A toy brand that sells online wants a palm-sized line-following robot for children from six years. The child draws a black line on white paper, switches the robot on, sets it on the line and watches it go. It should be a character worth keeping on a shelf: a figure with a lit face and arms that the child can pose, and that stay put while it drives.

Children also push such toys along by hand, lean on them and drop them. None of this may break the drive, because a toy that stops on the first day comes back. It travels by parcel with its cells fitted, must arrive with them fresh, and must run without any assembly. It is used indoors, on paper, under daylight or lamps.

The maker is an ordinary toy firm. It can call on die casting, printing and painting, sheet metal and wire work, plastic and rubber moulding, turning, electronics assembly, sewing, and catalogue suppliers of motors, cells and fasteners.

| Need | Target or limit |
|---|---|
| Yearly volume | 200,000 |
| Space taken, arms in any pose | 110 mm wide, 60 mm deep, 100 mm high |
| Mass with cells | at most 65 g |
| Line | black, 6 to 10 mm wide, curves down to 50 mm radius |
| Speed on a straight line | at least 80 mm/s |
| Supply | 3 V, from cells that shops sell |
| Mean power | 0.18 W |
| Running time on one set of cells | 1.7 hours |
| Pushed along by hand | with 30 N pressing on the head, no damage |
| Pull on anything that sticks out of the body | 90 N, nothing comes off |
| Fall on a hard floor | 0.85 m, any attitude, still runs |
| Access to the cells | only with a tool; no loose fastener |

## Design

**1. What the paper and the child ask of it**

At the 65 g limit the toy weighs 0.64 N, so driving is a light job. The child sets the hard cases: 30 N on the head, which may put 15 N on each of two wheels; a 90 N pull on an arm; and a fall that brings 0.065 kg x 9.81 x 0.85 m = 0.54 J.

**2. Four button cells, high in the back**

- Two AAA cells weigh about 23 g, against 7.8 g for four LR44. They would add 15 g, almost a quarter of the limit.
- One lithium coin cell is lighter still. With both motors stalled the toy draws 125 mA, and across some 15 ohms inside the cell that loses 1.9 V.
- Four LR44 in two parallel pairs give 3 V. They lie in one row across the torso, because the legs hold the motors and the base holds gears and board. The price is a high centre of mass.

**3. Two driven wheels that also steer**

A steered front wheel would need two motors as well, and a linkage besides. Two motors, one a side, steer by stopping one wheel: the middle of the axle line then turns on a radius of 15.2 mm, half the 30.4 mm track. Two hard acetal rollers, 22.4 mm ahead of the axle, carry the front and slide sideways.

In a pivot about 0.23 N rests on the rollers. They roll freely ahead, so only sideways friction, at 0.25 and a lever of 22.4 mm, resists the turn: the moving tyre must push 0.04 N, or 0.3 N·mm at its 7 mm radius. With some drag in the bearings, 0.4 N·mm is needed.

**4. A worm, so that the motor can stand in the leg**

The 6 x 12 mm coreless motor must be geared down 60 to 1. Three equal spur stages would end in a 39-tooth gear, 12.3 mm over its tips at module 0.3. On an axle 7 mm above the paper that leaves 0.85 mm, less than a 1.2 mm case wall. A single-start worm on 24 teeth, then 10 on 25, gives 60 with no gear over 8 mm.

- Torque: on these cells a stalled motor gives 0.115 N·mm; x 60 x 0.3 efficiency = 2.1 N·mm, against 0.4 needed.
- Speed: 7,500 rpm / 60 on a 14 mm wheel is 92 mm/s.

**5. A clutch, because the worm locks**

The worm's lead angle is 5.7 degrees, so the wheel cannot turn the motor. Under its own weight the toy just skids when pushed. Pressed down, its tyres grip and would strip the teeth. Each hub is therefore loose on its axle and driven through a ratchet clutch: two acetal spring arms in twelve notches. It should ride out at about 5.5 N·mm, above the motor's 2.1. Friction from 15 N on the hub adds 0.2 x 15 x 0.75 = 2.3 N·mm.

**6. Reading a felt-pen line**

One receiver can follow only one edge, and the child would have to choose the right one. Two phototransistors stand 10 mm apart with an infrared emitter between them. A centred 6 mm line leaves both on white; a 10 mm line just reaches their axes. They look down 21.6 mm ahead of the axle, where a 50 mm curve has moved the line 21.6² / 100 = 4.7 mm sideways, enough to reach a receiver.

Each sits in its own well, ending 3.4 mm above the paper. The controller reads lit and dark, and subtracts the room light. It has its own 100 µF supply, topped up every 5 ms: 0.7 mA drains only 0.035 V between times.

**7. A body parted through the shoulders**

A left and right split would run a seam through the face and could not trap the arms. Two ABS shells, 1.5 mm thick, part on the plane that holds both shoulder axes, so arms and antennae are simply laid in. Five 2 x 6 screws enter from behind. Each front boss has a 3.7 mm spigot that enters a 3.8 mm bore in the rear shell and registers the two. Two green LEDs in the visor light the face.

**8. Arms and antennae that bend**

They stick out, so they meet the floor and get pulled. Both are of a hard TPE with a strength of 15 MPa.

- Antenna: 90 N on the 3.7 mm stem is 8.4 MPa.
- Arm: the cored 5 mm peg has about 15 mm² left, so 6 MPa. An 8.4 mm flange behind the 5 mm bore is there to keep it in. Whether 90 N folds this flange, or the antenna's square root, through its hole is still to be worked out and tested; if so, they must be thicker.
- Pose: only a bead 0.4 mm wide is squeezed, by 0.15 mm, for an estimated 9 N·mm. Squeezing the whole 1.9 mm bore would make the arm over three times stiffer to turn. A 2 g arm at 10 mm needs 0.2 N·mm.

**9. One drive unit that carries the push**

Chassis and gearbox cover meet at axle height, so shafts drop into half seats. The chassis lies in a groove of both shells. Ribs in the shells stand 0.2 mm above the cover, over the gear cases and the rollers, and carry a push on the head to the shafts. With 15 N on a wheel, 1.6 mm outside the axle's shoulder, the 1.5 mm end sees 24 / 0.331 = 72.5 MPa. Doubled for the notch at the shoulder that is 145 MPa, under the 300 MPa or so at which cold-drawn C10C yields.

**10. A door for a screwdriver**

Two tabs and one M2 screw hold the door. A nylon washer on the screw's neck keeps it captive, and a brass insert takes repeated opening. Two slots in the door let insulating strips out, so that the cells can arrive fresh; the strips aren't in the model yet.

**11. Wires that stay off the seam**

Thin stranded leads are soldered at one end and plugged at the other; only a short link between the two minus contacts is soldered at both. Clips on the bay and in the chest hold the cell and eye leads near the middle. The cell leads are folded, so they plug in with the rear shell 30 mm off. No wire crosses a moving joint.

**Making, at 200,000 a year**

- ABS shells, door, visor, chassis and cover: injection moulded. The shells are drawn to front and back, so bosses, ribs and battery bay all run that way.
- Worm, output gear, clutch and roller in acetal; compound gear and hub in nylon: injection moulded. Gears and clutch always pair the two plastics. Gates on gears, clutch and rollers lie in pits 0.5 mm deep, so stubs cannot rub.
- Arms and antennae: TPE, parted on their middle plane. One moulding of each serves both sides, turned round.
- Tyres: compression-moulded natural rubber.
- Contacts: stamped and nickel plated; springs coiled; axles cold headed and knurled.
- Boards: FR4, 0.8 mm.
- Bought: motors, cells, lamps, switch, connectors, pins, screws, insert, washer.

**Assembly and service**

1. Press the output gear on the axle, slide on the hub, press on the clutch, stretch on the tyre.
2. Lay axles, compound gears and rollers in the chassis; grease; screw on the cover.
3. Press worms on motors and motors into the cover. Screw down the main board and plug in the motors.
4. Push contacts and insert into the rear shell; solder the cell leads.
5. Fit visor and eye board to the front shell. Slide in the drive unit; lay in arms and antennae.
6. Plug in eyes and cells, close with five screws, load the cells, fit the door.

The user opens only the door. Five screws open the rest.

**Check against the brief**

- Space: met. 87 mm high; 81 mm wide with arms down, 99 mm raised; 52 mm deep with one arm forward and one back.
- Mass: to be weighed.
- Line and curves: to be tested, in daylight and under lamps.
- Speed: 92 mm/s worked out; to be tested on half-used cells. If they bring it below 80, the 60 to 1 gearing must be made faster.
- Supply: met, 3 V.
- Power: 60 mA x 3 V = 0.18 W; to be tested.
- Running time: 1.7 h takes 51 mAh from each 120 mAh cell, at 30 mA, a hard rate for it; to be tested.
- Push by hand, pull and fall: to be tested.
- Cell access: met, by one captive screw with a cross recess.
- Volume: the processes above suit 200,000 a year; cavities, cycle times and assembly hours are not worked out yet.

Weak spots: with the centre of mass about 40 mm up and 8 mm ahead of the axle, the toy tips backward at about 11 degrees. A start harder than 8 / 40 = 0.2 g would lift the rollers, so the controller must bring the motors up more gently than that. The gear cases clear the paper by 1.5 mm, so it suits flat paper only. The gearing, chiefly the worm, wastes some 70% of the motor's work.

design.py (build123d, millimetres) builds the pieces and their assembly, and ends with product, the parts list, where each made piece names the folder of its shop programs. Its other words: bodies: what moves as one, the first standing still; joins: how the copies of a body hold; joints: a tree, each at 0 in the pose drawn; holds_by: the pair that keeps a setting, or hand, or load; flexible: thin and springy; stops: copies that meet at the end of a range; couples: gears, screws, belts and cables; rolls: how it runs on the floor; cables: drawn only; order: each copy with the way it comes from, and how far; show: about six seconds of the product at work; set: formed after fitting; along: threaded on before the wire is fixed; yearly: how many are made in a year; spec: the ratings, loads, sizes and flows of such a product; turn: leaves its place by turning; drives: what moves each axis. Part 1 of 2:

FILE: design.py
"""Tracerbot: a line-following toy robot. Two moulded shells ride on a two-motor worm drive; the arms are posed by hand."""
import functools
from math import acos, atan, cos, degrees, pi, radians, sin, tan

from build123d import *


# ---- Body. The shells part at y = 0 and are drawn along y.
WALL, DRAFT, PIN_DRAFT, LEAST_DRAFT = 1.5, 1.0, 0.7, 0.6
RIM_Z, RIM_TOP, RIM_X, RIM_Y, RIM_R = 4.4, 7.6, 28.5, 21.8, 12.5
BASE_TAPER = 2.0  # the base narrows toward toes and heels
FOOT_X, FOOT_Y, FOOT_R, FOOT_GAP = 27.2, 20.5, 11.3, 1.4
# height; how far the outer side, the toe and the inner side lean in
FOOT_ROWS = [(6.0, 0, 0, 0), (9.0, 0.1, 0.1, 0), (11.6, 0.4, 0.3, 0), (13.7, 1.1, 0.7, 0.05), (15.2, 2.1, 1.4, 0.25), (16.2, 3.4, 2.5, 0.7), (16.8, 5.0, 3.9, 1.4), (17.0, 6.8, 5.4, 2.3)]
INSTEP_Y, INSTEP_Z, INSTEP_R = 18.3, 15.3, 3.5  # floor of the groove between the feet
LEG_X, LEG_Z, LEG_LEAN, LEG_OVAL, LEG_BULGE = 12.8, 16.5, 4, 1.3, 0.3
LEG_RINGS = [(10.4, -2.5), (9.6, 0.7), (9.0, 2.9), (8.3, 7.0), (7.6, 11.0)]  # creases of the bellows: radius, height
WEB_FRONT, WEB_REAR = 5.5, 9.5  # the wall between the legs
TORSO_X, TORSO_Y, TORSO_Z, BELLY_Z, BELLY_R = 25.0, 17.2, 18.8, 24.6, 8.0
COLLAR_Z, COLLAR_RX, COLLAR_RY, COLLAR_EDGE = 63.4, 73.0, 28.0, 2.0  # a saddle: hollow across, crowned from front to back
HEAD_X, HEAD_Y, HEAD_H, HEAD_Z = 23.4, 14.8, 17.0, 70.0
EAR_X, EAR_TOP, EAR_H, EAR_BOSS_D, EAR_BOSS_X = 19.6, 22.4, 9.5, 6.0, 23.0
EAR_BLEND, EAR_BOSS_EDGE, CUP_BLEND, PANEL_BLEND = 0.4, 0.3, 0.6, 0.6
VISOR_W, VISOR_H, VISOR_Z, VISOR_T = 34.6, 18.2, 71.2, 1.4
EYE_X, EYE_Z, EYE_D = 10.3, 69.9, 3.2
PANEL_X, PANEL_Z, PANEL_W, PANEL_H, PANEL_RISE = 11.9, 45.3, 11.2, 25.0, 1.3
PANEL_DISCS, DISC_RISE = [(51.3, 8.8), (39.3, 5.7)], 0.7  # height, diameter
HEAD_SCREW, CHEST_SCREW, HEEL_SCREW = (0, 72.6), (21.3, 48.8), (22.6, 11.0)
SHELL_SCREWS = [HEAD_SCREW, *[(side * x, z) for x, z in (CHEST_SCREW, HEEL_SCREW) for side in (1, -1)]]
RECESS_D = 4.1
RECESS_FLOOR, RECESS_WALL, BOSS_D, BOSS_PILOT, SCREW_CLEAR, RIB_T = 2.4, 1.1, 4.0, 1.6, 2.2, 0.9  # for 2 mm screws
SPIGOT_D, SPIGOT_H, SPIGOT_PLAY, LEAD_IN = 3.7, 1.0, 0.1, 0.3  # each front boss enters its rear boss, and so registers the shells
PILOT_DEPTHS = [11.0, 6.2, 6.2, 11.5, 11.5]
LIP_H, LIP_T, LIP_CROWN, LIP_Z, LIP_L = 1.0, 0.65, 30.0, 38.5, 11.0
HOLD_X, HOLD_Y, HOLD_R, LEDGE, HOLD_RIB_X = 25.9, 19.2, 10.0, 1.3, 8.5  # groove for the chassis
BRIDGE_W, BRIDGE_Y = 5.0, INSTEP_Y - 0.9  # the groove is bridged between the feet, where the instep lies further in than its floor

# ---- Arms and antennae
SHOULDER_X, SHOULDER_Z, SHOULDER_DIP, CUP_R = 28.6, 56.0, 13, 9.2
CUP_ROOT_R, CUP_DEPTH = 4.9, 8.2
SOCKET_R, SOCKET_DEPTH = 6.3, 1.0
PEG_D, PEG_PLAY, PEG_SEAT, PEG_FLANGE_D, PEG_FLANGE_T, PEG_ROOM_R = 5.0, 0.04, 2.9, 8.4, 1.4, 5.0
BEAD_TIGHT, BEAD_W = 0.15, 0.4  # the shells squeeze only a narrow bead on the peg: the arm turns at about 9 N mm
ARM_CORE_D, ARM_CORE_DIP, ARM_CORE_L = 2.0, 42, 10.5  # the upper arm is cored through its peg
ARM_ROOT_D = 11.2
# outer edge, inner edge, thickness
ARM_ROWS = [((33.2, 58.1), (29.1, 49.0), 10.3), ((36.3, 53.0), (31.1, 46.1), 9.1), ((38.3, 47.2), (32.5, 42.8), 8.0), ((38.9, 41.8), (33.2, 39.5), 7.2), ((38.5, 36.8), (33.4, 36.4), 6.7)]
ARM_SEAM, SEAM_W, SEAM_DEPTH = [(31.7, 61.5), (33.5, 52.6), (39.6, 46.0)], 0.4, 0.3
CLAW_X, CLAW_Z, CLAW_D, CLAW_BORE, CLAW_L, CLAW_GAP, CLAW_TURN = 35.1, 33.3, 10.6, 4.4, 8.4, 2.9, 28
JAW_R, JAW_INNER_R = 0.8, 0.5
EJECTOR_X, EJECTOR_Z, EJECTOR_Y, EJECTOR_D = 36.4, 40.2, 3.15, 2.2  # a flat for the ejector pin, on one side of the wrist
BALL_X, BALL_Z, BALL_D, BALL_BLEND, STEM_D, STEM_Z, STEM_BEND = 27.3, 81.0, 7.8, 1.2, 3.7, 70.4, 3.0
KEY_X, KEY_T, KEY_W, KEY_BLEND, KEY_NOSE = 18.1, 2.2, 7.6, 0.5, 0.6  # square root of the antenna; a pull of 90 N shears it with 3.5 MPa

# ---- Battery bay, for four IEC LR44 cells
CELL_D, CELL_H, CELL_Y, CELL_Z = 11.6, 5.4, 5.5, 40.1
TROUGH_R, BAY_WALL, DIVIDER = CELL_D / 2 + 0.25, 1.2, 1.3
CONTACT_T, CONTACT_W, CONTACT_R, CONTACT_TOP, DIMPLE_D, DIMPLE_H = 0.5, 9.6, 6.0, 4.0, 2.0, 2.0
CONTACT_SLOT, CONTACT_RIB_Z = 1.0, 3.9  # the dimple stands 0.5 proud of the ribs that keep its plate, and so takes the whole force of the spring
TAG_W, TAG_DROP, TAG_L, TAG_HOLE, TAG_END = 3.0, TROUGH_R + BAY_WALL, 4.0, 1.5, 1.5  # solder tag
SPRING_D, SPRING_WIRE, SPRING_FITTED, SPRING_FREE, SPRING_COILS = 7.2, 0.5, 3.3, 5.7, 2.5
CELL_X = DIVIDER / 2 + CONTACT_T + DIMPLE_H
SPRING_X = CELL_X + 2 * CELL_H
BAY_X = SPRING_X + SPRING_FITTED + CONTACT_T
DOOR_W, DOOR_H, DOOR_R, DOOR_T, DOOR_GAP, DOOR_STEP = 37.2, 15.7, 1.2, 1.3, 0.2, 9.8
DOOR_SCREW_Z, DOOR_BORE, DOOR_EAR_W, DOOR_EAR_R = 51.4, 4.4, 7.7, 1.2
SCOOP_RISE, SCOOP_D = 1.9, 9.3  # for a fingernail, round the ear
SCOOP_PAD_Y, SCOOP_PAD_H = 14.2, 5.5  # a pad inside keeps the wall whole between the scoop and the collar
DOOR_SEAT, DOOR_HEAD_Y, INSERT_Y, INSERT_BOSS_D = 14.0, 15.3, 12.4, 6.2
INSERT_D, INSERT_L, WASHER_D, WASHER_T = 3.0, 3.0, 4.0, 0.4  # M2 heat-set insert; retaining washer
DOOR_SCREW_L, NECK_D, NECK_L, WASHER_BORE = 6.0, 1.45, 3.2, 1.6  # the washer rides on the neck of the screw, behind its thread, and bears a pull of 45 N
DOOR_RELIEF = 0.7
DOOR_BOTTOM, DOOR_TOP, WASHER_Y, BACK_Y = CELL_Z - DOOR_H / 2, CELL_Z + DOOR_H / 2, DOOR_SEAT - WASHER_T, TORSO_Y + 2
TAB_X, TAB_W, TAB_DROP, TAB_ROOT, TAB_R = 7.5, 4.0, 1.7, 2.0, 0.5
MARK_X, MARK_Z, MARK_PITCH, MARK_W, MARK_H, MARK_CAP = 11.4, 38.2, 2.4, 1.6, 5.0, 3.0  # raised on the door: how the cells lie, plus outward
PLUS_X, MINUS_X, SIGN_L, MARK_LINE, MARK_RISE = 15.6, 9.0, 1.2, 0.3, 0.15
STRIP_X, STRIP_W, STRIP_L = 3.3, 1.0, 9.0  # slots for the shipping strips
RING_X, RING_Z, RING_D, RING_HUB, RING_DEPTH = 6.7, 46.4, 9.9, 3.7, 0.25

# ---- Drive: worm 1:24, spur pair 10:25, 60:1 in all. 7
TRACK, AXLE_Y, WHEEL_D, WHEEL_W = 30.4, 8.0, 14.0, 3.2
HUB_D, HUB_RIB_D, HUB_RIB_W, TREAD_W, TYRE_TIGHT = 10.4, 11.4, 1.2, 2.0, 0.4  # the tyre is stretched on
# The worm locks itself, so each wheel has a ratchet clutch. The hub is loose on its axle, which carries the load; two spring arms, pressed on
HUB_FACE, HUB_WEB, HUB_RECESS_R, NOTCHES, NOTCH_DEPTH, NOTCH_RAMP = 0.2, 1.2, 4.1, 12, 0.3, 35
CLUTCH_R, CLUTCH_ARM_W, CLUTCH_ARM_T, CLUTCH_SWEEP, CLUTCH_GAP, CLUTCH_PRELOAD = 3.1, 1.2, 0.8, 120, 0.1, 0.04
CLUTCH_BOSS_D, CLUTCH_SEAT, CLUTCH_CAP = 3.0, 2.0, 1.3
ROLLER_X, ROLLER_Y, ROLLER_D, ROLLER_W = 14.5, -14.4, 8.6, 1.8
FORK_W, FORK_L, FORK_FLOOR = 8.6, 3.9, 1.1
MODULE, PRESSURE, BACKLASH, SHIFT = 0.3, 20, 0.06, 0.3
WORM_BACKLASH, WORM_DEDENDUM = 0.1, 1.4  # the worm runs free with its centres 0.1 short, as moulding and a damp wheel may leave them
WHEEL_TEETH, PINION_TEETH, OUTPUT_TEETH, WORM_D = 24, 10, 25, 3.0
AXLE_D, GEAR_END_D, WHEEL_END_D, AXLE_POINT, AXLE_X = 2.0, 1.2, 1.5, 0.2, 4.0  # a stepped axle: gear and hub each stop on a shoulder
PIN_D, GEAR_PIN_L, ROLLER_PIN_L, GEAR_PIN_X = 1.0, 8.0, 6.0, 4.3
GEAR_X, PINION_W, WORM_WHEEL_W, OUTPUT_W, OUTPUT_BOSS, FLOAT = 5.4, 3.6, 2.0, 2.6, 0.3, 0.2
MOTOR_D, MOTOR_L, MOTOR_SHAFT, MOTOR_E, MOTOR_Z, MOTOR_SEAT = 6.0, 12.0, 0.8, 6.0, 12.4, 2.7
SLEEVE_BORE, SLEEVE_D, CRUSH_RIBS, CRUSH = 6.3, 8.5, 6, 0.03  # only the tips of the ribs give way to the motor: 20 N to push it in, 9 MPa in the sleeve
CRADLE_Z, CRADLE_T, CRADLE_R = 18.2, 1.2, MOTOR_D / 2 + 0.1  # ribs in the legs steady the motors
KNURL_D, KNURL_L, KNURL_RIBS = 0.86, 3.0, 6  # on the motor's shaft
WORM_TURNS, WORM_HUB_D, WORM_HUB_L, WORM_TIGHT = 5, 2.4, 2.0, 0.02
AXLE_Z, SLEEVE_TOP = WHEEL_D / 2, MOTOR_Z + MOTOR_SEAT + 0.3
LEAD, LEAD_ANGLE = pi * MODULE, degrees(atan(MODULE / WORM_D))
GEAR_STEP, WHEEL_STEP = GEAR_X + OUTPUT_BOSS + OUTPUT_W, (TRACK - WHEEL_W) / 2  # the shoulders of the axle
CLUTCH_X = TRACK / 2 + HUB_FACE + CLUTCH_GAP
AXLE_END = CLUTCH_X + CLUTCH_SEAT
GEAR_Y = AXLE_Y - MODULE * (PINION_TEETH + OUTPUT_TEETH) / 2
MOTOR_X = GEAR_X + PINION_W + WORM_WHEEL_W / 2
MOTOR_Y = GEAR_Y - (MODULE * WHEEL_TEETH + WORM_D) / 2
CASE_X0, CASE_X1, CASE_R = GEAR_X - FLOAT, GEAR_X + PINION_W + WORM_WHEEL_W + 2 * FLOAT, 4.3
PLATE_T, DECK_T, CASE_WALL, CASE_SIDE, FINGER_T = 1.2, 1.2, 1.2, 1.9, 1.3  # chassis and cover meet at the height of the axles
DECK_FRONT, DECK_BACK, APRON_W, APRON_L, TOE_W, TOE_L = -16.6, 14.5, 37.0, 10.0, 7.4, 1.3
PROP_T, PROP_GAP, PROP_X, TOE_PROP_X, KEEPER_H = 1.1, 0.2, 10.7, 2.3, 4.0  # ribs of the shells that bear on the gearbox cover and the motors
COVER_SCREWS, BOARD_SCREWS, DOWELS = [(0, 4.5), (0, 11.0)], [(10.2, -9.6), (-10.2, -9.6)], [(17.0, -8.0), (-17.0, -8.0)]
SMALL_PILOT, SMALL_CLEAR, SMALL_BOSS_D = 1.35, 1.9, 3.6  # for 1.7 mm screws
PLAY, TIGHT = 0.15, 0.06  # loose fits; press fits on the knurls
GEAR_PLAY = 0.06  # of axles and gears: the centres of the spur pair open by 0.06 at most, and its contact ratio stays at 1.2
BRIDGE_CUT_W, BRIDGE_CUT_Y, BRIDGE_CUT_R = BRIDGE_W + 0.6, BRIDGE_Y - 0.2, 0.5  # the chassis is notched for the bridges of the shells
DOWEL_D, WELL_D, WELL_Z, BOSS_Z = 2.0, 4.2, 3.8, 2.7  # dowels; wells for the worms, with room for the stubs of their gates; screw bosses
GATE_PIT_D, GATE_PIT_H, GATE_R, THRUST_D = 1.2, 0.5, 2.2, 2.6  # the gates of gears, clutch and roller lie in pits, so that their stubs stay under the faces that run

# ---- Boards
BOARD_T, BOARD_Z, BOARD_X, BOARD_FRONT, BOARD_BACK, BOARD_HOLE = 0.8, 9.0, 19.5, -16.3, -7.0, 2.0
WING_X, WING_BACK, TONGUE_X, TONGUE_BACK, TIP_X, TIP_BACK = 14.7, -0.2, 5.4, -3.0, 3.1, 1.8
REST_X, REST_Y, REST_W, REST_T = (WING_X + BOARD_X) / 2, WING_BACK - 0.7, 3.2, 1.0  # a rest under each wing of the main board takes the push on its motor plug
SENSOR_Y, SENSOR_PITCH, HOOD_Z, HOOD_W = -13.6, 5.0, 3.4, 5.8
EMITTER_MOUTH, BAFFLE_BORE = 5.0, 4.0  # the emitter's well flares, so that it lights all the paper that the receivers see; a baffle parts the lamps up to the board
LAMP_D, LAMP_L, LAMP_FLANGE, LEG_PITCH, LEG_HOLE = 3.0, 5.2, 3.8, 2.54, 0.9  # T-1 (3 mm) lamp package
WIRE_HOLE, WIRE_D = 0.8, 0.8
SWITCH_Y, SWITCH_L, SWITCH_W, SWITCH_H, SWITCH_LEVER, SWITCH_TRAVEL, SWITCH_PITCH = -5.0, 8.5, 3.7, 3.5, 3.0, 2.0, 2.5  # SS-12D00
WAY_PITCH, WAY_HOLE, SOCKET_END, SOCKET_T, SOCKET_H, PIN_OFFSET = 1.25, 0.5, 1.5, 3.2, 4.2, 0.45  # keyed 1.25 mm connectors: 53047 socket, 51021 plug
SOCKET_WALL, PLUG_DEPTH, PLUG_H, CRIMP_Z, PLUG_TIGHT = 0.5, 3.0, 5.3, 2.5, 0.04
SOCKETS = {"cells": (0, -0.9, 0, 3), "left motor": (17.1, -2.9, 90, 2), "right motor": (-17.1, -2.9, 270, 2)}  # on the main board: x, y, turn, ways
EYE_WIRE_PADS = [(15.9, -7.1), (17.6, -7.1)]
CLIP_T, CLIP_H, BAY_CLIP, CHEST_CLIP = 0.9, 1.8, (0, -2.7, 34.6), (4.0, -14.2, 46.0)  # forks that keep the leads in the middle of the body, away from the seam
EYE_BOARD_Y, EYE_BOARD_W, EYE_BOARD_LOW, EYE_BOARD_HIGH = -8.2, 25.6, -5.2, 3.0  # about the height of the eyes
EYE_SCREWS, EYE_SOCKET, VISOR_BOSS_D, EYE_PILOT_L = [(5.2, -2.0), (-5.2, -2.0)], (0, -2.7, 0, 2), 3.6, 4.8

SHOULDER = Location((SHOULDER_X, 0, SHOULDER_Z), (0, 90 + SHOULDER_DIP, 0))  # z points out along the arm's axis
HALF_TURN = Rot(0, 0, 180)
LOW = (Align.CENTER, Align.CENTER, Align.MIN)
HIGH = (Align.CENTER, Align.CENTER, Align.MAX)
STAND, HANG = (Align.CENTER, Align.MIN), (Align.CENTER, Align.MAX)
SIDES = (1, -1)  # the robot's left, its right
SENSORS = [(k * SENSOR_PITCH, SENSOR_Y) for k in (-1, 0, 1)]


# ---------------------------------------------------------------- helpers
def oval(solid, ratio):
    """A turned form, squeezed from front to back."""
    return solid.transform_geometry(Matrix([[1, 0, 0, 0], [0, ratio, 0, 0], [0, 0, 1, 0]]))


def both(shape):
    return [shape, shape.mirror(Plane.YZ)]


def across(y):
    """The plane at y, with x and z as its axes; it looks to the front."""
    return Plane.XZ.offset(-y)


def peg(x, z, y0, y1, d, draft=0.0):
    """A round boss or core pin along y: d at y0, growing by its draft toward y1."""
    plane, length = Plane((x, y0, z), x_dir=(0, 0, 1), z_dir=(0, y1 - y0, 0)), abs(y1 - y0)
    if not draft:
        return Solid.make_cylinder(d / 2, length, plane)
    return Solid.make_cone(d / 2, d / 2 + length * tan(radians(draft)), length, plane)


def rib(x0, x1, z0, z1, y0, y1, draft=PIN_DRAFT):
    """A block along y: these sizes at y0, growing by its draft toward y1."""
    grow = abs(y1 - y0) * tan(radians(draft))
    ends = [Wire.make_polygon([(x0 - g, y, z0 - g), (x1 + g, y, z0 - g), (x1 + g, y, z1 + g), (x0 - g, y, z1 + g)]) for y, g in ((y0, 0), (y1, grow))]
    return Solid.make_loft(ends, ruled=True)


def wire_clip(at, wires, root):
    """A fork that stands on a wall at y = root and pinches so many upright wires, side by side."""
    (x, y, z), gap = at, wires * WIRE_D - 0.04
    tip = y + (1.2 if root < y else -1.2)
    return [rib(x + side * (gap + CLIP_T) / 2 - CLIP_T / 2, x + side * (gap + CLIP_T) / 2 + CLIP_T / 2, z - CLIP_H / 2, z + CLIP_H / 2, tip, root, 0.55) for side in SIDES]


def barrel(rise, z0=25, z1=62):
    """The oval of the torso, grown by rise."""
    with BuildPart() as form:
        with BuildSketch(Plane.XY.offset(z0)):
            Ellipse(TORSO_X + rise, TORSO_Y + rise)
        extrude(amount=z1 - z0)
    return form.part


# ---------------------------------------------------------------- the figure, outside (inset 0) and inside
@functools.cache
def dome(inset):
    """The egg of the head, without its ears."""
    a, c = HEAD_X - inset, HEAD_H - inset
    with BuildPart() as egg:
        with BuildSketch():
            Ellipse(a, c)
            Rectangle(2 * (a - 1.4), 2 * c, align=STAND, mode=Mode.INTERSECT)
        revolve(axis=Axis.X)
    return Pos(0, 0, HEAD_Z) * oval(egg.part.solid(), (HEAD_Y - inset) / c)


def head():
    with BuildPart() as form:
        with BuildSketch():
            Ellipse(HEAD_X, HEAD_H)
            Rectangle(2 * EAR_X + 1, 2 * HEAD_H, mode=Mode.INTERSECT)
            with Locations((-EAR_X, 0), (EAR_X, 0)):
                Ellipse(EAR_TOP - EAR_X + 0.1, EAR_H)
            Rectangle(2 * EAR_TOP, HEAD_H + 1, align=STAND, mode=Mode.INTERSECT)
        revolve(axis=Axis.X)
    with BuildPart() as eared:
        add(Pos(0, 0, HEAD_Z) * oval(form.part.solid(), HEAD_Y / HEAD_H))
        with Locations((0, 0, STEM_Z)):
            Cylinder(EAR_BOSS_D / 2, 2 * EAR_BOSS_X, rotation=(0, 90, 0))
        fillet(eared.edges(Select.NEW), EAR_BLEND)
        fillet(eared.faces().filter_by(Axis.X).edges(), EAR_BOSS_EDGE)
    return eared.part


def torso(inset):
    a, floor = TORSO_X - inset, TORSO_Z + inset
    with BuildPart() as tub:
        with BuildSketch(Plane.YZ) as side:
            with BuildLine():
                Polyline((2, floor), (0, floor), (0, 75), (a, 75), (a, BELLY_Z + inset / 2))
                TangentArc((2, floor), (a, BELLY_Z + inset / 2), tangent=(1, 0))
            make_face()
            fillet(side.vertices().group_by(Axis.X)[-1].sort_by(Axis.Y)[0], BELLY_R - inset)
        revolve(axis=Axis.Z)
    with BuildSketch(Plane.YZ) as saddle:
        with Locations((0, 70)):
            Rectangle(40, 40)
        with Locations((0, COLLAR_Z - COLLAR_RY)):
            Circle(COLLAR_RY - inset, mode=Mode.SUBTRACT)
    hub = Axis((0, 0, COLLAR_Z + COLLAR_RX), (0, 1, 0))
    with BuildPart() as form:
        add(oval(tub.part.solid(), (TORSO_Y - inset) / a))
        revolve(saddle.sketch.rotate(hub, -30), hub, 60, mode=Mode.SUBTRACT)
        if not inset:
            fillet(form.faces().sort_by(Axis.Z)[-1].edges(), COLLAR_EDGE)
    return form.part


def leg(inset):
    (r0, z0), (r1, z1) = LEG_RINGS[0], LEG_RINGS[-1]
    with BuildPart() as form:
        with BuildSketch(Plane.YZ):
            with BuildLine():
                if inset:
                    Polyline((0, z0 - 1), (r0 - inset - 0.1, z0 - 1), (r1 - inset, z1), (0, z1), close=True)
                else:
                    Polyline((r0, z0), (0, z0), (0, z1), (r1, z1))
                    for low, high in zip(LEG_RINGS, LEG_RINGS[1:]):
                        SagittaArc(low, high, -LEG_BULGE)
            make_face()
        revolve(axis=Axis.Z)
    return Location((LEG_X, 0, LEG_Z), (0, -LEG_LEAN, 0)) * oval(form.part.solid(), LEG_OVAL + inset / 30)


def sole(x0, x1, y, r0, r1):
    """Plan of the front of the base, from just behind the parting: one foot, or both if x0 is negative."""
    lean = tan(radians(BASE_TAPER))
    left = [(x0 - lean, 1), (x0 + y * lean, -y)] if x0 < 0 else [(x0, 1), (x0 + y * tan(radians(DRAFT)), -y)]
    with BuildSketch() as plan:
        Polygon(*left, (x1 - y * lean, -y), (x1 + lean, 1), align=None)
        fillet(plan.vertices().group_by(Axis.Y)[0].sort_by(Axis.X)[0], r0)
        fillet(plan.vertices().group_by(Axis.Y)[0].sort_by(Axis.X)[-1], r1)
    return plan.sketch


def foot(inset):
    sections = []
    for k, (z, side, toe, inner) in enumerate(FOOT_ROWS):
        slope = pi / 2 * (k / (len(FOOT_ROWS) - 1)) ** 2
        off = inset * cos(slope)
        plan = sole(FOOT_GAP / 2 + inner + off, FOOT_X - side - off, FOOT_Y - toe - off, 2.2 - inset, FOOT_R - toe - off)
        sections.append(Location((0, 0, z - inset * sin(slope) + (0.5 if inset and not k else 0)), (DRAFT, 0, 0)) * plan.face())
    with BuildPart() as form:
        loft(sections)
    return form.part


def tray(x, y, r, z0, z1):
    """A level slab of the base, with draft on its top and bottom."""
    rise = 30 * tan(radians(LEAST_DRAFT))
    with BuildPart() as form:
        with BuildSketch(Plane.YZ):
            Polygon((2, z0), (2, z1), (-28, z1 - rise), (-28, z0 + rise), align=None)
        extrude(amount=35, both=True)
        extrude(sole(-x, x, y, r, r), amount=10, dir=(0, 0, 1), mode=Mode.INTERSECT)
    return form.part


def rim():
    with BuildPart() as form:
        add(tray(RIM_X, RIM_Y, RIM_R, RIM_Z, RIM_TOP))
        fillet([e for e in form.faces().sort_by(Axis.Z)[-1].edges() if e.center().Y < 0], 0.6)
        fillet([e for e in form.faces().sort_by(Axis.Z)[0].edges() if e.center().Y < 0], 0.4)
    return form.part


def instep(inset):
    with BuildPart() as form:
        with BuildSketch(Plane.YZ) as side:
            Polygon((1, 6.7), (1, INSTEP_Z - inset), (inset - INSTEP_Y, INSTEP_Z - inset - 0.4), (inset - INSTEP_Y, 6.7), align=None)
            fillet(side.vertices().group_by(Axis.X)[0].sort_by(Axis.Y)[-1], INSTEP_R - inset)
        extrude(amount=6, both=True)
    return form.part


def cup():
    with BuildPart() as form:
        with BuildSketch(Plane.YZ) as side:
            with BuildLine():
                Polyline((CUP_ROOT_R, -CUP_DEPTH), (0, -CUP_DEPTH), (0, 0.4), (CUP_R, -0.1))
                SagittaArc((CUP_ROOT_R, -CUP_DEPTH), (CUP_R, -0.1), -0.5)
            make_face()
            fillet(side.vertices().sort_by(Axis.X)[-1], 1.0)
        revolve(axis=Axis.Z)
    return SHOULDER * form.part


def shoulder_bore():
    """The socket for the arm's root, the friction bore for its peg, and room for the flange."""
    with BuildPart() as form:
        with BuildSketch(Plane.YZ):
            Polygon((0, 2), (0, -9), (PEG_ROOM_R, -9), (PEG_ROOM_R, -PEG_SEAT - 0.15), (PEG_D / 2, -PEG_SEAT), (PEG_D / 2, -SOCKET_DEPTH), (SOCKET_R, -SOCKET_DEPTH + 0.25), (SOCKET_R, 2), align=None)
        revolve(axis=Axis.Z)
    return SHOULDER * form.part


def web(depth, inset):
    return rib(-10, 10, 12.5, 24, inset - depth, 1 if inset else 0, 0)


@functools.cache
def half_skin():
    """What the two shells have in common outside, drawn as the front one."""
    with BuildPart() as form:
        add(torso(0))
        add(both(cup()))
        fillet(form.edges(Select.NEW), CUP_BLEND)
        add(head())
        add(both(leg(0)))
        add(both(foot(0)))
        add(instep(0))
        add(rim())
        split(bisect_by=Plane.XZ, keep=Keep.TOP)
    return form.part


@functools.cache
def half_room():
    """What the two shells have in common inside, drawn as the front one; it runs a little past the parting."""
    floor = AXLE_Z - PLATE_T
    with BuildPart() as form:
        add(torso(WALL))
        add(dome(WALL))
        add(both(leg(WALL)))
        add(both(foot(WALL)))
        add(instep(WALL))
        # the chassis lies in a groove: a ledge below it, the instep and two ribs above
        add(tray(HOLD_X, HOLD_Y, HOLD_R, floor - 0.3, AXLE_Z + 0.3))
        add(both(rib(HOLD_RIB_X, HOLD_RIB_X + 1, AXLE_Z + 0.1, LEG_Z - 0.5, DECK_FRONT - 0.3, -FOOT_Y + 0.5, 0)), mode=Mode.SUBTRACT)
        add(tray(HOLD_X - LEDGE, HOLD_Y - LEDGE, HOLD_R - LEDGE, 2, floor + 0.5))
        add(rib(-BRIDGE_W / 2, BRIDGE_W / 2, floor - 0.3, AXLE_Z + 0.3, -BRIDGE_Y, -FOOT_Y), mode=Mode.SUBTRACT)
        add(both(shoulder_bore()))
        # pockets for the square roots of the antennae; they widen toward the parting
        add(both(rib(KEY_X - 1.1, 24, STEM_Z - KEY_W / 2 - 1.1, STEM_Z + KEY_W / 2 + 1.1, 2, -12)), mode=Mode.SUBTRACT)
        add(both(rib(KEY_X - 0.03, KEY_X + KEY_T + 0.03, STEM_Z - KEY_W / 2 - 0.03, STEM_Z + KEY_W / 2 + 0.03, -KEY_W / 2 - 0.2, 2, DRAFT)))
        add(both(Solid.make_cone(STEM_D / 2 + KEY_BLEND + 0.25, STEM_D / 2 - 0.05, KEY_BLEND + 0.3, Plane((KEY_X + KEY_T - 0.1, 0, STEM_Z), x_dir=(0, 1, 0), z_dir=(1, 0, 0)))))
        add(both(Solid.make_cylinder(STEM_D / 2 + 0.05, 6, Plane((KEY_X + 0.5, 0, STEM_Z), x_dir=(0, 1, 0), z_dir=(1, 0, 0)))))
        split(bisect_by=across(0.5), keep=Keep.TOP)
    return form.part


def lip(play):
    """The tongue of the lip joint along the crown and the flanks; with play, its rebate."""
    inner = WALL - 0.05 + 4 * play
    with BuildPart() as form:
        with BuildSketch(across(2 * play)):
            with Locations((0, HEAD_Z)):
                Ellipse(HEAD_X - WALL + LIP_T + play, HEAD_H - WALL + LIP_T + play)
                Ellipse(HEAD_X - inner, HEAD_H - inner, mode=Mode.SUBTRACT)
                Rectangle(LIP_CROWN + 2 * play, 2 * HEAD_H, align=STAND, mode=Mode.INTERSECT)
            near, far = TORSO_X - inner, TORSO_X - WALL + LIP_T + play
            with Locations(*[(side * (near + far) / 2, LIP_Z) for side in SIDES]):
                Rectangle(far - near, LIP_L + 2 * play)
        extrude(amount=LIP_H + 3 * play)
        if not play:
            chamfer([face.edges().sort_by_distance((0, 0, face.center().Z - 10 * (face.center().Z > HEAD_Z))).filter_by(lambda e: e.length > 5)[-1] for face in form.faces().group_by(Axis.Y)[0]], LEAD_IN)
    return form.part


def spigots():
    """The ends of the front bosses, which stand past the parting."""
    with BuildPart() as form:
        add([peg(x, z, 0, SPIGOT_H, SPIGOT_D) for x, z in SHELL_SCREWS])
        chamfer(form.edges().filter_by(GeomType.CIRCLE).group_by(Axis.Y)[-1], LEAD_IN)
    return form.part


# ---------------------------------------------------------------- front shell
def chest_field(outline, rise, edge):
    """A raised field on the chest, which follows its curve."""
    with BuildPart() as form:
        extrude(across(-10) * outline, amount=12)
        add(barrel(rise), mode=Mode.INTERSECT)
        fillet(form.faces().sort_by(Axis.Y)[0].edges(), edge)
    return form.part


def panel_outline(inset):
    with BuildSketch() as outline:
        with Locations((PANEL_X, PANEL_Z)):
            SlotOverall(PANEL_H - 2 * inset, PANEL_W - 2 * inset, rotation=90)
    return outline.sketch


def face_field(grow, depth):
    """All in front of the face, down to depth under it, within the oval of the visor."""
    with BuildPart() as form:
        with BuildSketch(across(-4)):
            with Locations((0, VISOR_Z)):
                Ellipse(VISOR_H / 2 + grow, VISOR_W / 2 + grow, rotation=90)
        extrude(amount=14)
        add(dome(depth), mode=Mode.SUBTRACT)
    return form.part


def cradle():
    """A forked rib in the leg, which steadies a motor half way up."""
    with BuildPart() as form:
        add(rib(MOTOR_X - CRADLE_R - WALL, MOTOR_X + CRADLE_R + WALL, CRADLE_Z, CRADLE_Z + CRADLE_T, -0.5, -TORSO_Y))
        add(post(MOTOR_X, MOTOR_Y, CRADLE_Z - 1, CRADLE_Z + 3, 2 * CRADLE_R), mode=Mode.SUBTRACT)
        add(rib(MOTOR_X - CRADLE_R, MOTOR_X + CRADLE_R, CRADLE_Z - 1, CRADLE_Z + 3, MOTOR_Y, 0, 8), mode=Mode.SUBTRACT)
    return form.part


@functools.cache
def front_outside():
    with BuildPart() as form:
        add(half_skin())
        add(face_field(0.1, VISOR_T + 0.05), mode=Mode.SUBTRACT)
        brow = [e for e in form.edges(Select.NEW) if e.length > 15 and not dome(VISOR_T / 2).is_inside(e @ 0.5)]
        fillet(brow, 0.6)
        add(web(WEB_FRONT, 0))
        add(spigots())
        add(chest_field(panel_outline(0), PANEL_RISE, 1.0))
        fillet(form.edges(Select.NEW), PANEL_BLEND)
        for z, d in PANEL_DISCS:
            with BuildSketch(mode=Mode.PRIVATE) as disc:
                with Locations((PANEL_X, z)):
                    Circle(d / 2)
            add(chest_field(disc.sketch, PANEL_RISE + DISC_RISE, 0.45))
    return form.part


@functools.cache
def front_room():
    with BuildPart() as form:
        add(half_room())
        add(web(WEB_FRONT, WALL))
        add(chest_field(panel_outline(1.4), PANEL_RISE - WALL, 0.4))
        add(face_field(1.3, VISOR_T + 1.35), mode=Mode.SUBTRACT)  # floor behind the visor
        add([peg(x, z, 2, -RIM_Y, BOSS_D, LEAST_DRAFT) for x, z in SHELL_SCREWS], mode=Mode.SUBTRACT)
        for x, z in (CHEST_SCREW, HEEL_SCREW):  # the side bosses are tied to the wall
            add(both(rib(x, x + 4.5, z - 1.3, z + 1.3, 1, -20)), mode=Mode.SUBTRACT)
        add([peg(x, z, -depth, SPIGOT_H, BOSS_PILOT - 2 * (depth - 1.5) * tan(radians(PIN_DRAFT)), PIN_DRAFT) for (x, z), depth in zip(SHELL_SCREWS, PILOT_DEPTHS)])
        add([peg(x, z, SPIGOT_H - LEAD_IN, SPIGOT_H + 0.1, BOSS_PILOT - 0.1, 45) for x, z in SHELL_SCREWS])
        add([peg(x, EYE_Z + z, EYE_BOARD_Y, -13, VISOR_BOSS_D + 2.1, DRAFT) for x, z in EYE_SCREWS], mode=Mode.SUBTRACT)
        add([peg(x, EYE_Z + z, -14, -7, VISOR_BOSS_D + 0.1, 0.6) for x, z in EYE_SCREWS])
        add([peg(side * EYE_X, EYE_Z, -14, -7, EYE_D + 0.1) for side in SIDES])
        add(both(rib(ROLLER_X - 1.4, ROLLER_X + 1.4, 3, 6.2, -HOLD_Y + 0.1, -16, 0)))  # the ledge is notched for the rollers
        add(both(cradle()), mode=Mode.SUBTRACT)
        x, z = MOTOR_X - MOTOR_D / 2, MOTOR_Z + MOTOR_L + PROP_GAP  # a web over each motor takes the thrust of its worm
        add(both(rib(x, x + PROP_T, z, z + KEEPER_H, -0.5, -TORSO_Y)), mode=Mode.SUBTRACT)
        for x in (ROLLER_X - TOE_PROP_X, ROLLER_X + TOE_PROP_X):  # a push on the head goes through these ribs to the rollers
            add(both(rib(x - PROP_T / 2, x + PROP_T / 2, AXLE_Z + DECK_T + PROP_GAP, INSTEP_Z, DECK_FRONT, -FOOT_Y)), mode=Mode.SUBTRACT)
        add(wire_clip(CHEST_CLIP, 2, -TORSO_Y), mode=Mode.SUBTRACT)
        add(lip(SPIGOT_PLAY))
    return form.part


def make_front_shell():
    with BuildPart() as shell:
        add(front_outside())
        add(front_room(), mode=Mode.SUBTRACT)
    return shell.part


# ---------------------------------------------------------------- rear shell and door
def trough(r, x0, x1, top):
    """The U of the battery bay from x0 to x1, open to the back and drafted all round."""
    flare, out = tan(radians(DRAFT)), top - CELL_Y
    with BuildPart() as form:
        with BuildSketch(Plane.YZ.offset(x0 - 1)):
            with BuildLine():
                ThreePointArc((CELL_Y, CELL_Z + r), (CELL_Y - r, CELL_Z), (CELL_Y, CELL_Z - r))
                Polyline((CELL_Y, CELL_Z - r), (top, CELL_Z - r - out * flare), (top, CELL_Z + r + out * flare), (CELL_Y, CELL_Z + r))
            make_face()
        extrude(amount=x1 - x0 + 2)
        add(rib(x0, x1, CELL_Z - 10, CELL_Z + 10, CELL_Y - r - 0.1, top + 1, 0.55), mode=Mode.INTERSECT)
    return form.part


def bay_block():
    return trough(TROUGH_R + BAY_WALL, -BAY_X - BAY_WALL, BAY_X + BAY_WALL, DOOR_STEP - 0.5)


def bay_clip():
    return wire_clip(BAY_CLIP, 3, CELL_Y - 2)


def door_pocket(grow, y):
    with BuildPart() as form:
        with BuildSketch(across(y)):
            with Locations((0, CELL_Z)):
                RectangleRounded(DOOR_W + 2 * grow, DOOR_H + 2 * grow, DOOR_R + grow)
        extrude(amount=y - BACK_Y, taper=-LEAST_DRAFT)
    return form.part


def ear_outline(grow):
    """The lug that carries the door's screw, blended into the door's top edge."""
    width, edge = DOOR_EAR_W + 2 * grow, DOOR_TOP + grow
    with BuildSketch() as outline:
        with Locations((0, DOOR_SCREW_Z)):
            Circle(width / 2)
            Rectangle(width, DOOR_SCREW_Z - DOOR_TOP + 1, align=HANG)
        if grow < DOOR_EAR_R:
            with Locations((0, edge)):
                Rectangle(width + 3 * DOOR_EAR_R, 1 + grow, align=HANG)
            fillet(outline.vertices().group_by(Axis.Y)[1].sort_by(Axis.X)[1:3], DOOR_EAR_R - grow)
    return outline.sketch


def ear_pocket(grow, y):
    with BuildPart() as form:
        extrude(across(y) * ear_outline(grow), amount=BACK_Y - y, dir=(0, 1, 0), taper=-LEAST_DRAFT)
    return form.part


def back_rings():
    """Two shallow rings that run over the back and the door."""
    with BuildPart() as form:
        with BuildSketch(across(BACK_Y)):
            with Locations((RING_X, RING_Z), (-RING_X, RING_Z)):
                Circle(RING_D / 2)
                Circle(RING_HUB / 2, mode=Mode.SUBTRACT)
        extrude(amount=6)
        add(barrel(-RING_DEPTH), mode=Mode.SUBTRACT)
    return form.part


def bay_pocket():
    """One of the two troughs; ribs keep a contact plate against each of its ends."""
    with BuildPart() as form:
        add(trough(TROUGH_R, DIVIDER / 2, BAY_X, DOOR_STEP + 1))
        for x in (DIVIDER / 2 + CONTACT_SLOT, BAY_X - CONTACT_SLOT - RIB_T):
            for z in (CELL_Z + CONTACT_RIB_Z, CELL_Z - CONTACT_RIB_Z - 4):
                add(rib(x, x + RIB_T, z, z + 4, DOOR_STEP - 1.5, -1, 0.55), mode=Mode.SUBTRACT)
    return form.part


@functools.cache
def rear_outside():
    with BuildPart() as form:
        add(half_skin().mirror(Plane.XZ))
        add(web(WEB_REAR, 0).mirror(Plane.XZ))
        add([bay_block(), *bay_clip()])
        add(lip(0))
        add(back_rings(), mode=Mode.SUBTRACT)
        add(door_pocket(DOOR_GAP - 0.05, DOOR_STEP), mode=Mode.SUBTRACT)
        add(both(bay_pocket()), mode=Mode.SUBTRACT)
        add(ear_pocket(DOOR_GAP - 0.05, DOOR_SEAT), mode=Mode.SUBTRACT)
        for y, z, d in ((DOOR_SEAT + 0.5, DOOR_SCREW_Z, DOOR_EAR_W - 0.4), (TORSO_Y + 0.4, DOOR_SCREW_Z + SCOOP_RISE, SCOOP_D)):
            with BuildSketch(across(y)):
                with Locations((0, z)):
                    Circle(d / 2)
        loft(mode=Mode.SUBTRACT)
        add(peg(0, DOOR_SCREW_Z, WASHER_Y, DOOR_HEAD_Y, WASHER_D + 0.3), mode=Mode.SUBTRACT)  # room for the retaining washer
        add([peg(x, z, RECESS_FLOOR, RIM_Y, RECESS_D, PIN_DRAFT) for x, z in SHELL_SCREWS], mode=Mode.SUBTRACT)
    return form.part


@functools.cache
def rear_room():
    with BuildPart() as frame:
        add(door_pocket(DOOR_GAP + 1.1, DOOR_STEP - BAY_WALL))
        add(both(rib(TAB_X - TAB_W / 2 - 0.3, TAB_X + TAB_W / 2 + 0.3, DOOR_BOTTOM - 4, DOOR_BOTTOM + 0.2, BACK_Y, CELL_Y + 1.5)), mode=Mode.SUBTRACT)  # windows for the door's tabs
    with BuildPart() as form:
        add(half_room().mirror(Plane.XZ))
        add(web(WEB_REAR, WALL).mirror(Plane.XZ))
        split(bisect_by=Plane.XZ, keep=Keep.BOTTOM)
        add([bay_block(), frame.part, *bay_clip()], mode=Mode.SUBTRACT)
        add(both(rib(MOTOR_X - 2, MOTOR_X + 2, CRADLE_Z, CRADLE_Z + CRADLE_T, MOTOR_Y + CRADLE_R, TORSO_Y)), mode=Mode.SUBTRACT)  # shuts the cradle
        case_top = AXLE_Z + CASE_R + CASE_WALL  # a push on the head goes through these webs to the axles
        add(both(rib(PROP_X, PROP_X + PROP_T, case_top + PROP_GAP, CRADLE_Z + CRADLE_T / 2, AXLE_Y - CASE_R, FOOT_Y)), mode=Mode.SUBTRACT)
        add(ear_pocket(DOOR_GAP + 1.3, INSERT_Y), mode=Mode.SUBTRACT)
        add(rib(-SCOOP_D / 2, SCOOP_D / 2, DOOR_SCREW_Z + SCOOP_RISE, DOOR_SCREW_Z + SCOOP_RISE + SCOOP_PAD_H, SCOOP_PAD_Y, BACK_Y), mode=Mode.SUBTRACT)
        add(peg(0, DOOR_SCREW_Z, INSERT_Y - INSERT_L, INSERT_Y + 0.5, INSERT_BOSS_D, DRAFT), mode=Mode.SUBTRACT)
        add(peg(0, DOOR_SCREW_Z, INSERT_Y, INSERT_Y - INSERT_L - 0.5, INSERT_D - TIGHT))  # the screw draws the insert against the floor of its seat
        add(peg(0, DOOR_SCREW_Z, INSERT_Y - 1, DOOR_SEAT, SCREW_CLEAR))
        add([peg(x, z, -1, RIM_Y, RECESS_D + 2 * RECESS_WALL, PIN_DRAFT) for x, z in SHELL_SCREWS], mode=Mode.SUBTRACT)
        add([peg(x, z, -0.5, RECESS_FLOOR + 0.5, SCREW_CLEAR) for x, z in SHELL_SCREWS])
        add([peg(x, z, -0.5, SPIGOT_H, SPIGOT_D + SPIGOT_PLAY) for x, z in SHELL_SCREWS])
        for x in (DIVIDER / 2, BAY_X - CONTACT_SLOT):  # slots for the solder tags
            add(both(rib(x, x + CONTACT_SLOT, CELL_Z - TAG_W / 2 - 0.1, CELL_Z + TAG_W / 2 + 0.1, -3, -0.2, 0)))
    return form.part


def make_rear_shell():
    with BuildPart() as shell:
        add(rear_outside())
        add(rear_room(), mode=Mode.SUBTRACT)
    return shell.part


def polarity_marks():
    """On each half of the door, two cells in outline between their plus and minus signs."""
    with BuildPart() as form:
        with BuildSketch(across(BACK_Y)):
            for x in (MARK_X, MARK_X + MARK_PITCH):
                with Locations((x - MARK_W / 2, MARK_Z)):
                    Rectangle(3 * MARK_LINE, MARK_CAP)
                with Locations((x, MARK_Z)):
                    Rectangle(MARK_W, MARK_H)
                    Rectangle(MARK_W - 2 * MARK_LINE, MARK_H - 2 * MARK_LINE, mode=Mode.SUBTRACT)
            with Locations((PLUS_X, MARK_Z), (MINUS_X, MARK_Z)):
                Rectangle(SIGN_L, MARK_LINE)
            with Locations((PLUS_X, MARK_Z)):
                Rectangle(MARK_LINE, SIGN_L)
            mirror(about=Plane.YZ)
        extrude(amount=BACK_Y - DOOR_STEP)
        add(barrel(MARK_RISE), mode=Mode.INTERSECT)
        add(barrel(-DOOR_T / 2), mode=Mode.SUBTRACT)
    return form.part

def make_battery_door():
    tabs = lambda drop: both(rib(TAB_X - TAB_W / 2, TAB_X + TAB_W / 2, DOOR_BOTTOM - drop, DOOR_BOTTOM + TAB_ROOT, DOOR_STEP, BACK_Y, 0))
    with BuildPart() as hooks:
        add(tabs(TAB_DROP))
        fillet(hooks.edges().group_by(Axis.Z)[0].filter_by(lambda e: e.length > TAB_W + 1), TAB_R)
        add(barrel(-WALL - 0.1), mode=Mode.INTERSECT)
        add(tabs(0))
        add(barrel(-DOOR_T + 0.3), mode=Mode.INTERSECT)
        add(barrel(-WALL - DOOR_T), mode=Mode.SUBTRACT)
    with BuildPart() as relief:  # lets the top corners swing past the opening
        add(both(rib(DOOR_W / 4, DOOR_W, CELL_Z, DOOR_TOP + 1, DOOR_STEP - 1, BACK_Y, 0)))
        with BuildSketch(across(DOOR_STEP - 1)):
            with Locations((0, CELL_Z - DOOR_RELIEF)):
                RectangleRounded(DOOR_W, DOOR_H, DOOR_R)
        extrude(amount=DOOR_STEP - 1 - BACK_Y, mode=Mode.SUBTRACT)
        add(barrel(-0.55), mode=Mode.INTERSECT)
    with BuildPart() as door:
        with BuildSketch(across(DOOR_STEP)):
            with Locations((0, CELL_Z)):
                RectangleRounded(DOOR_W, DOOR_H, DOOR_R)
        extrude(amount=DOOR_STEP - BACK_Y)
        add(barrel(-DOOR_T), mode=Mode.SUBTRACT)
        extrude(across(DOOR_SEAT) * ear_outline(0), amount=BACK_Y - DOOR_SEAT, dir=(0, 1, 0))
        add(barrel(0), mode=Mode.INTERSECT)
        with BuildPart(mode=Mode.SUBTRACT):  # the ear blends into the edge only in the skin
            add(both(rib(DOOR_EAR_W / 2, DOOR_W / 4, CELL_Z, DOOR_SCREW_Z, DOOR_STEP, BACK_Y, 0)))
            add(barrel(-DOOR_T), mode=Mode.INTERSECT)
        add([back_rings(), relief.part], mode=Mode.SUBTRACT)
        add([hooks.part, polarity_marks()])
        add(both(rib(STRIP_X - STRIP_W / 2, STRIP_X + STRIP_W / 2, CELL_Z - STRIP_L / 2, CELL_Z + STRIP_L / 2, DOOR_SEAT, BACK_Y, 0)), mode=Mode.SUBTRACT)
        with BuildPart():  # a rib, which crosses behind the slots, keeps the cells in their troughs
            add(rib(1 - SPRING_X, SPRING_X - 1, CELL_Z - RIB_T / 2, CELL_Z + RIB_T / 2, CELL_Y + CELL_D / 2 + 0.15, BACK_Y))
            add(barrel(-DOOR_T + 0.15), mode=Mode.INTERSECT)
        add([peg(0, DOOR_SCREW_Z, DOOR_HEAD_Y, BACK_Y, DOOR_BORE), peg(0, DOOR_SCREW_Z, INSERT_Y, BACK_Y, SCREW_CLEAR)], mode=Mode.SUBTRACT)
    return door.part


def contact_plate(tag):
    """The stamped plate with its dimple; its tag reaches so far along -y."""
    foot_r = DIMPLE_D / 2 + DIMPLE_H
    with BuildPart() as plate:
        with BuildSketch():
            Circle(CONTACT_R)
            Rectangle(CONTACT_W, CONTACT_TOP, align=STAND)
            with Locations((0, CONTACT_TOP)):
                Rectangle(CONTACT_W, 12, align=HANG, mode=Mode.INTERSECT)
            Rectangle(TAG_W, tag, align=HANG)
        extrude(amount=CONTACT_T)
        fillet(plate.edges().filter_by(Axis.Z).group_by(Axis.Y)[-1], 0.8)
        with Locations((0, 0, CONTACT_T)):
            Cone(foot_r, DIMPLE_D / 2, DIMPLE_H, align=LOW)
        Cone(foot_r, DIMPLE_D / 2, DIMPLE_H, align=LOW, mode=Mode.SUBTRACT)
    return plate.part


def make_contact():
    """As set: the tag is folded over behind the wall of the bay."""
    t, knee = CONTACT_T, TAG_DROP - CONTACT_T
    with BuildPart() as contact:
        add(contact_plate(knee))
        with BuildSketch(Plane.YZ):
            with Locations((-knee, 2 * t)):
                Circle(2 * t)
                Circle(t, mode=Mode.SUBTRACT)
                Rectangle(2 * t, 2 * t, align=(Align.MAX, Align.MAX), mode=Mode.INTERSECT)
            with Locations((-TAG_DROP, 2 * t)):
                Rectangle(t, TAG_L - 2 * t, align=(Align.MAX, Align.MIN))
        extrude(amount=TAG_W / 2, both=True)
        add(peg(0, TAG_L - TAG_END, -TAG_DROP + 0.2, -TAG_DROP - 1, TAG_HOLE), mode=Mode.SUBTRACT)
    return contact.part


def make_contact_spring():
    with BuildPart() as spring:
        Cylinder(SPRING_D / 2, SPRING_FITTED, align=LOW)
        Cylinder(SPRING_D / 2 - SPRING_WIRE, SPRING_FITTED, align=LOW, mode=Mode.SUBTRACT)
    return spring.part


# ---------------------------------------------------------------- visor, arm, antenna
def make_visor():
    with BuildPart() as visor:
        add(face_field(0, VISOR_T))
        with BuildPart() as studs:
            add([peg(x, EYE_Z + z, EYE_BOARD_Y, -13.4, VISOR_BOSS_D - 0.1, 0.55) for x, z in EYE_SCREWS])
        add(dome(0.05), mode=Mode.INTERSECT)
        add([peg(x, EYE_Z + z, -7, EYE_BOARD_Y - EYE_PILOT_L, SMALL_PILOT) for x, z in EYE_SCREWS], mode=Mode.SUBTRACT)
        add([peg(side * EYE_X, EYE_Z, -9, -16, EYE_D) for side in SIDES], mode=Mode.SUBTRACT)
    return visor.part


def limb(inset):
    root = Plane(SHOULDER * Pos(0, 0, -SOCKET_DEPTH + 0.35))
    sections = [Face(Wire([Edge.make_circle(ARM_ROOT_D / 2 - inset, root)]))]
    for outer, inner, thick in ARM_ROWS:
        a, b = Vector(outer[0], 0, outer[1]), Vector(inner[0], 0, inner[1])
        plane = Plane((a + b) / 2, x_dir=b - a, z_dir=(b - a).cross(Vector(0, 1, 0)))
        sections.append(Face(Wire([Edge.make_ellipse((b - a).length / 2 - inset, thick / 2 - inset, plane)])))
    with BuildPart() as form:
        loft(sections)
    return form.part


def claw_outline(inset):
    """An open ring with rounded jaws."""
    with BuildSketch() as ring:
        Circle(CLAW_D / 2 - inset)
        Circle(CLAW_BORE / 2 + inset, mode=Mode.SUBTRACT)
        Rectangle(CLAW_GAP + 2 * inset, CLAW_D, align=HANG, mode=Mode.SUBTRACT)
        fillet(ring.vertices().group_by(Axis.Y)[0], JAW_R - inset)
        fillet(ring.vertices().filter_by(lambda v: v.Y < 0).group_by(Axis.Y)[-1], JAW_INNER_R - inset)
    return Location((CLAW_X, CLAW_Z), -CLAW_TURN) * ring.face()


def claw():
    with BuildPart() as form:
        loft([across(-y) * claw_outline(y * tan(radians(PIN_DRAFT))) for y in (0, CLAW_L / 2)], ruled=True)
        fillet(form.faces().sort_by(Axis.Y)[0].edges(), 0.3)
        mirror(about=Plane.XZ)
    return form.part


def arm_core(tail=6):
    """The core pin that runs through the middle of the peg toward the elbow."""
    way = Vector(cos(radians(ARM_CORE_DIP)), 0, -sin(radians(ARM_CORE_DIP)))
    tip = (SHOULDER * Pos(0, 0, -(PEG_SEAT + SOCKET_DEPTH) / 2)).position + way * ARM_CORE_L
    length = ARM_CORE_L + tail
    return Solid.make_cone(ARM_CORE_D / 2, ARM_CORE_D / 2 + length * tan(radians(LEAST_DRAFT)), length, Plane(tip, x_dir=(0, 1, 0), z_dir=-way))


def make_arm():
    """Drawn as the robot's left arm; turned half round, it is the right one."""
    with BuildPart() as seam:
        with BuildSketch(Plane.XZ):
            with BuildLine(mode=Mode.PRIVATE) as line:
                ThreePointArc(*ARM_SEAM)
            SlotArc(line.edge(), SEAM_W)
        extrude(amount=8, both=True)
        add(limb(SEAM_DEPTH), mode=Mode.SUBTRACT)
    with BuildPart() as pivot:
        r, crest, middle, back = (PEG_D - PEG_PLAY) / 2, (PEG_D + BEAD_TIGHT) / 2, -(PEG_SEAT + SOCKET_DEPTH) / 2, -PEG_SEAT - 0.1
        bead = [(r, middle - BEAD_W), (crest, middle - BEAD_W / 2), (crest, middle + BEAD_W / 2), (r, middle + BEAD_W)]
        with BuildSketch(Plane.YZ):
            Polygon((0, 0), (0, back - PEG_FLANGE_T), (PEG_FLANGE_D / 2 - 0.4, back - PEG_FLANGE_T + 0.1), (PEG_FLANGE_D / 2, back - PEG_FLANGE_T + 0.5), (PEG_FLANGE_D / 2, back - 0.05), (r, back), *bead, (r, -SOCKET_DEPTH + 0.1), (ARM_ROOT_D / 2 - 0.3, -SOCKET_DEPTH + 0.4), (ARM_ROOT_D / 2 - 0.6, 0), align=None)
        revolve(axis=Axis.Z)
    with BuildPart() as arm:
        add(limb(0))
        add([seam.part, peg(EJECTOR_X, EJECTOR_Z, EJECTOR_Y, CLAW_L / 2, EJECTOR_D, DRAFT)], mode=Mode.SUBTRACT)
        add(claw())
        add(SHOULDER * pivot.part)
        add(arm_core(), mode=Mode.SUBTRACT)
    return arm.part


def make_antenna():
    with BuildPart() as antenna:
        with BuildLine(Plane.XZ) as path:
            FilletPolyline((KEY_X + KEY_T, STEM_Z), (BALL_X, STEM_Z), (BALL_X, BALL_Z - 1), radius=STEM_BEND)
        with BuildSketch(Plane.YZ.offset(KEY_X + KEY_T)):
            with Locations((0, STEM_Z)):
                Circle(STEM_D / 2)
        sweep(path=path.line)
        with Locations((BALL_X, 0, BALL_Z)):
            Sphere(BALL_D / 2, rotation=(90, 0, 0))
        fillet(antenna.edges(Select.NEW), BALL_BLEND)
        with BuildPart() as key:  # its noses lead it into the pockets of both shells
            with Locations((KEY_X + KEY_T / 2, 0, STEM_Z)):
                Box(KEY_T, KEY_W, KEY_W)
            chamfer(key.faces().filter_by(Axis.Y).edges(), KEY_NOSE)
        fillet(antenna.edges().filter_by(GeomType.CIRCLE).group_by(Axis.X)[0], KEY_BLEND)
    return antenna.part


# ---------------------------------------------------------------- chassis and gearbox cover
def tub(x0, x1, y0, y1, depth, way, r):
    """A drafted gear case from the plane of the axles, up (way 1) or down, rounded to the gears."""
    with BuildPart() as form:
        with BuildSketch(Plane.XY.offset(AXLE_Z)):
            with Locations(((x0 + x1) / 2, (y0 + y1) / 2)):
                Rectangle(x1 - x0, y1 - y0)
        extrude(amount=way * depth, taper=PIN_DRAFT)
        fillet(form.faces().sort_by(Axis.Z)[-1 if way > 0 else 0].edges().filter_by(Axis.X), r)
    return form.part


def gear_case(way, wall):
    side = CASE_SIDE if wall else 0  # the side walls carry the shaft seats
    return tub(CASE_X0 - side, CASE_X1 + side, GEAR_Y - CASE_R - wall, AXLE_Y + CASE_R + wall, CASE_R + wall, way, 3.8 + wall)


def shaft_seats():
    """For the two ends of each axle; the gear pin is held without play."""
    with BuildPart() as form:
        for x0, x1, y, d in ((AXLE_X - FLOAT, GEAR_STEP, AXLE_Y, GEAR_END_D + GEAR_PLAY), (GEAR_STEP, TRACK / 2, AXLE_Y, AXLE_D + GEAR_PLAY), (GEAR_PIN_X - 0.1, GEAR_PIN_X + GEAR_PIN_L + 0.1, GEAR_Y, PIN_D)):
            with Locations((x0, y, AXLE_Z)):
                Cylinder(d / 2, x1 - x0, rotation=(0, 90, 0), align=LOW)
    return both(form.part)


def post(x, y, z0, z1, d, draft=0.0):
    """A round boss or core pin along z: d at z0, growing by its draft toward z1."""
    plane, length = Plane((x, y, z0), z_dir=(0, 0, z1 - z0)), abs(z1 - z0)
    if not draft:
        return Solid.make_cylinder(d / 2, length, plane)
    return Solid.make_cone(d / 2, d / 2 + length * tan(radians(draft)), length, plane)


def chassis_blank():
    """The underside of the chassis, before it is hollowed from above."""
    with BuildPart() as form:
        with BuildSketch(Plane.XY.offset(AXLE_Z)):
            add(sole(0.2 - HOLD_X, HOLD_X - 0.2, HOLD_Y - 0.15, HOLD_R - 0.1, HOLD_R - 0.1))
            with Locations((0, -BRIDGE_CUT_Y)):
                RectangleRounded(BRIDGE_CUT_W, BRIDGE_CUT_W, BRIDGE_CUT_R, align=HANG, mode=Mode.SUBTRACT)
            split(bisect_by=Plane.XZ, keep=Keep.TOP)
            mirror(about=Plane.XZ)
        extrude(amount=-PLATE_T)
        chamfer(form.faces().sort_by(Axis.Z)[0].edges(), LEAD_IN)
        add(both(gear_case(-1, CASE_WALL)))
        add([post(side * MOTOR_X, MOTOR_Y, WELL_Z - PLATE_T, AXLE_Z, WELL_D + 2 * PLATE_T, DRAFT) for side in SIDES])
        add([post(x, y, BOSS_Z, AXLE_Z, SMALL_BOSS_D, DRAFT) for x, y in COVER_SCREWS + BOARD_SCREWS])
        add(both(tub(ROLLER_X - FORK_W / 2, ROLLER_X + FORK_W / 2, ROLLER_Y - FORK_L / 2, ROLLER_Y + FORK_L / 2, AXLE_Z - (ROLLER_D - PIN_D) / 2 + FORK_FLOOR, -1, 1.3)))
        with BuildSketch(Plane.XY.offset(AXLE_Z)):  # sensor hood
            with Locations((0, SENSOR_Y)):
                SlotCenterToCenter(2 * SENSOR_PITCH, HOOD_W)
        extrude(amount=HOOD_Z - AXLE_Z, taper=DRAFT)
        add(post(0, SENSOR_Y, HOOD_Z + (EMITTER_MOUTH - LAMP_D) / 2, HOOD_Z, LAMP_D, 45), mode=Mode.SUBTRACT)
        with BuildSketch(Plane.XY.offset(AXLE_Z)):  # switch pocket
            with Locations((0, SWITCH_Y)):
                RectangleRounded(SWITCH_L + 2.8, SWITCH_W + 2.8, 1.0)
        extrude(amount=BOARD_Z - SWITCH_H - PLAY - PLATE_T - AXLE_Z)
    return form.part
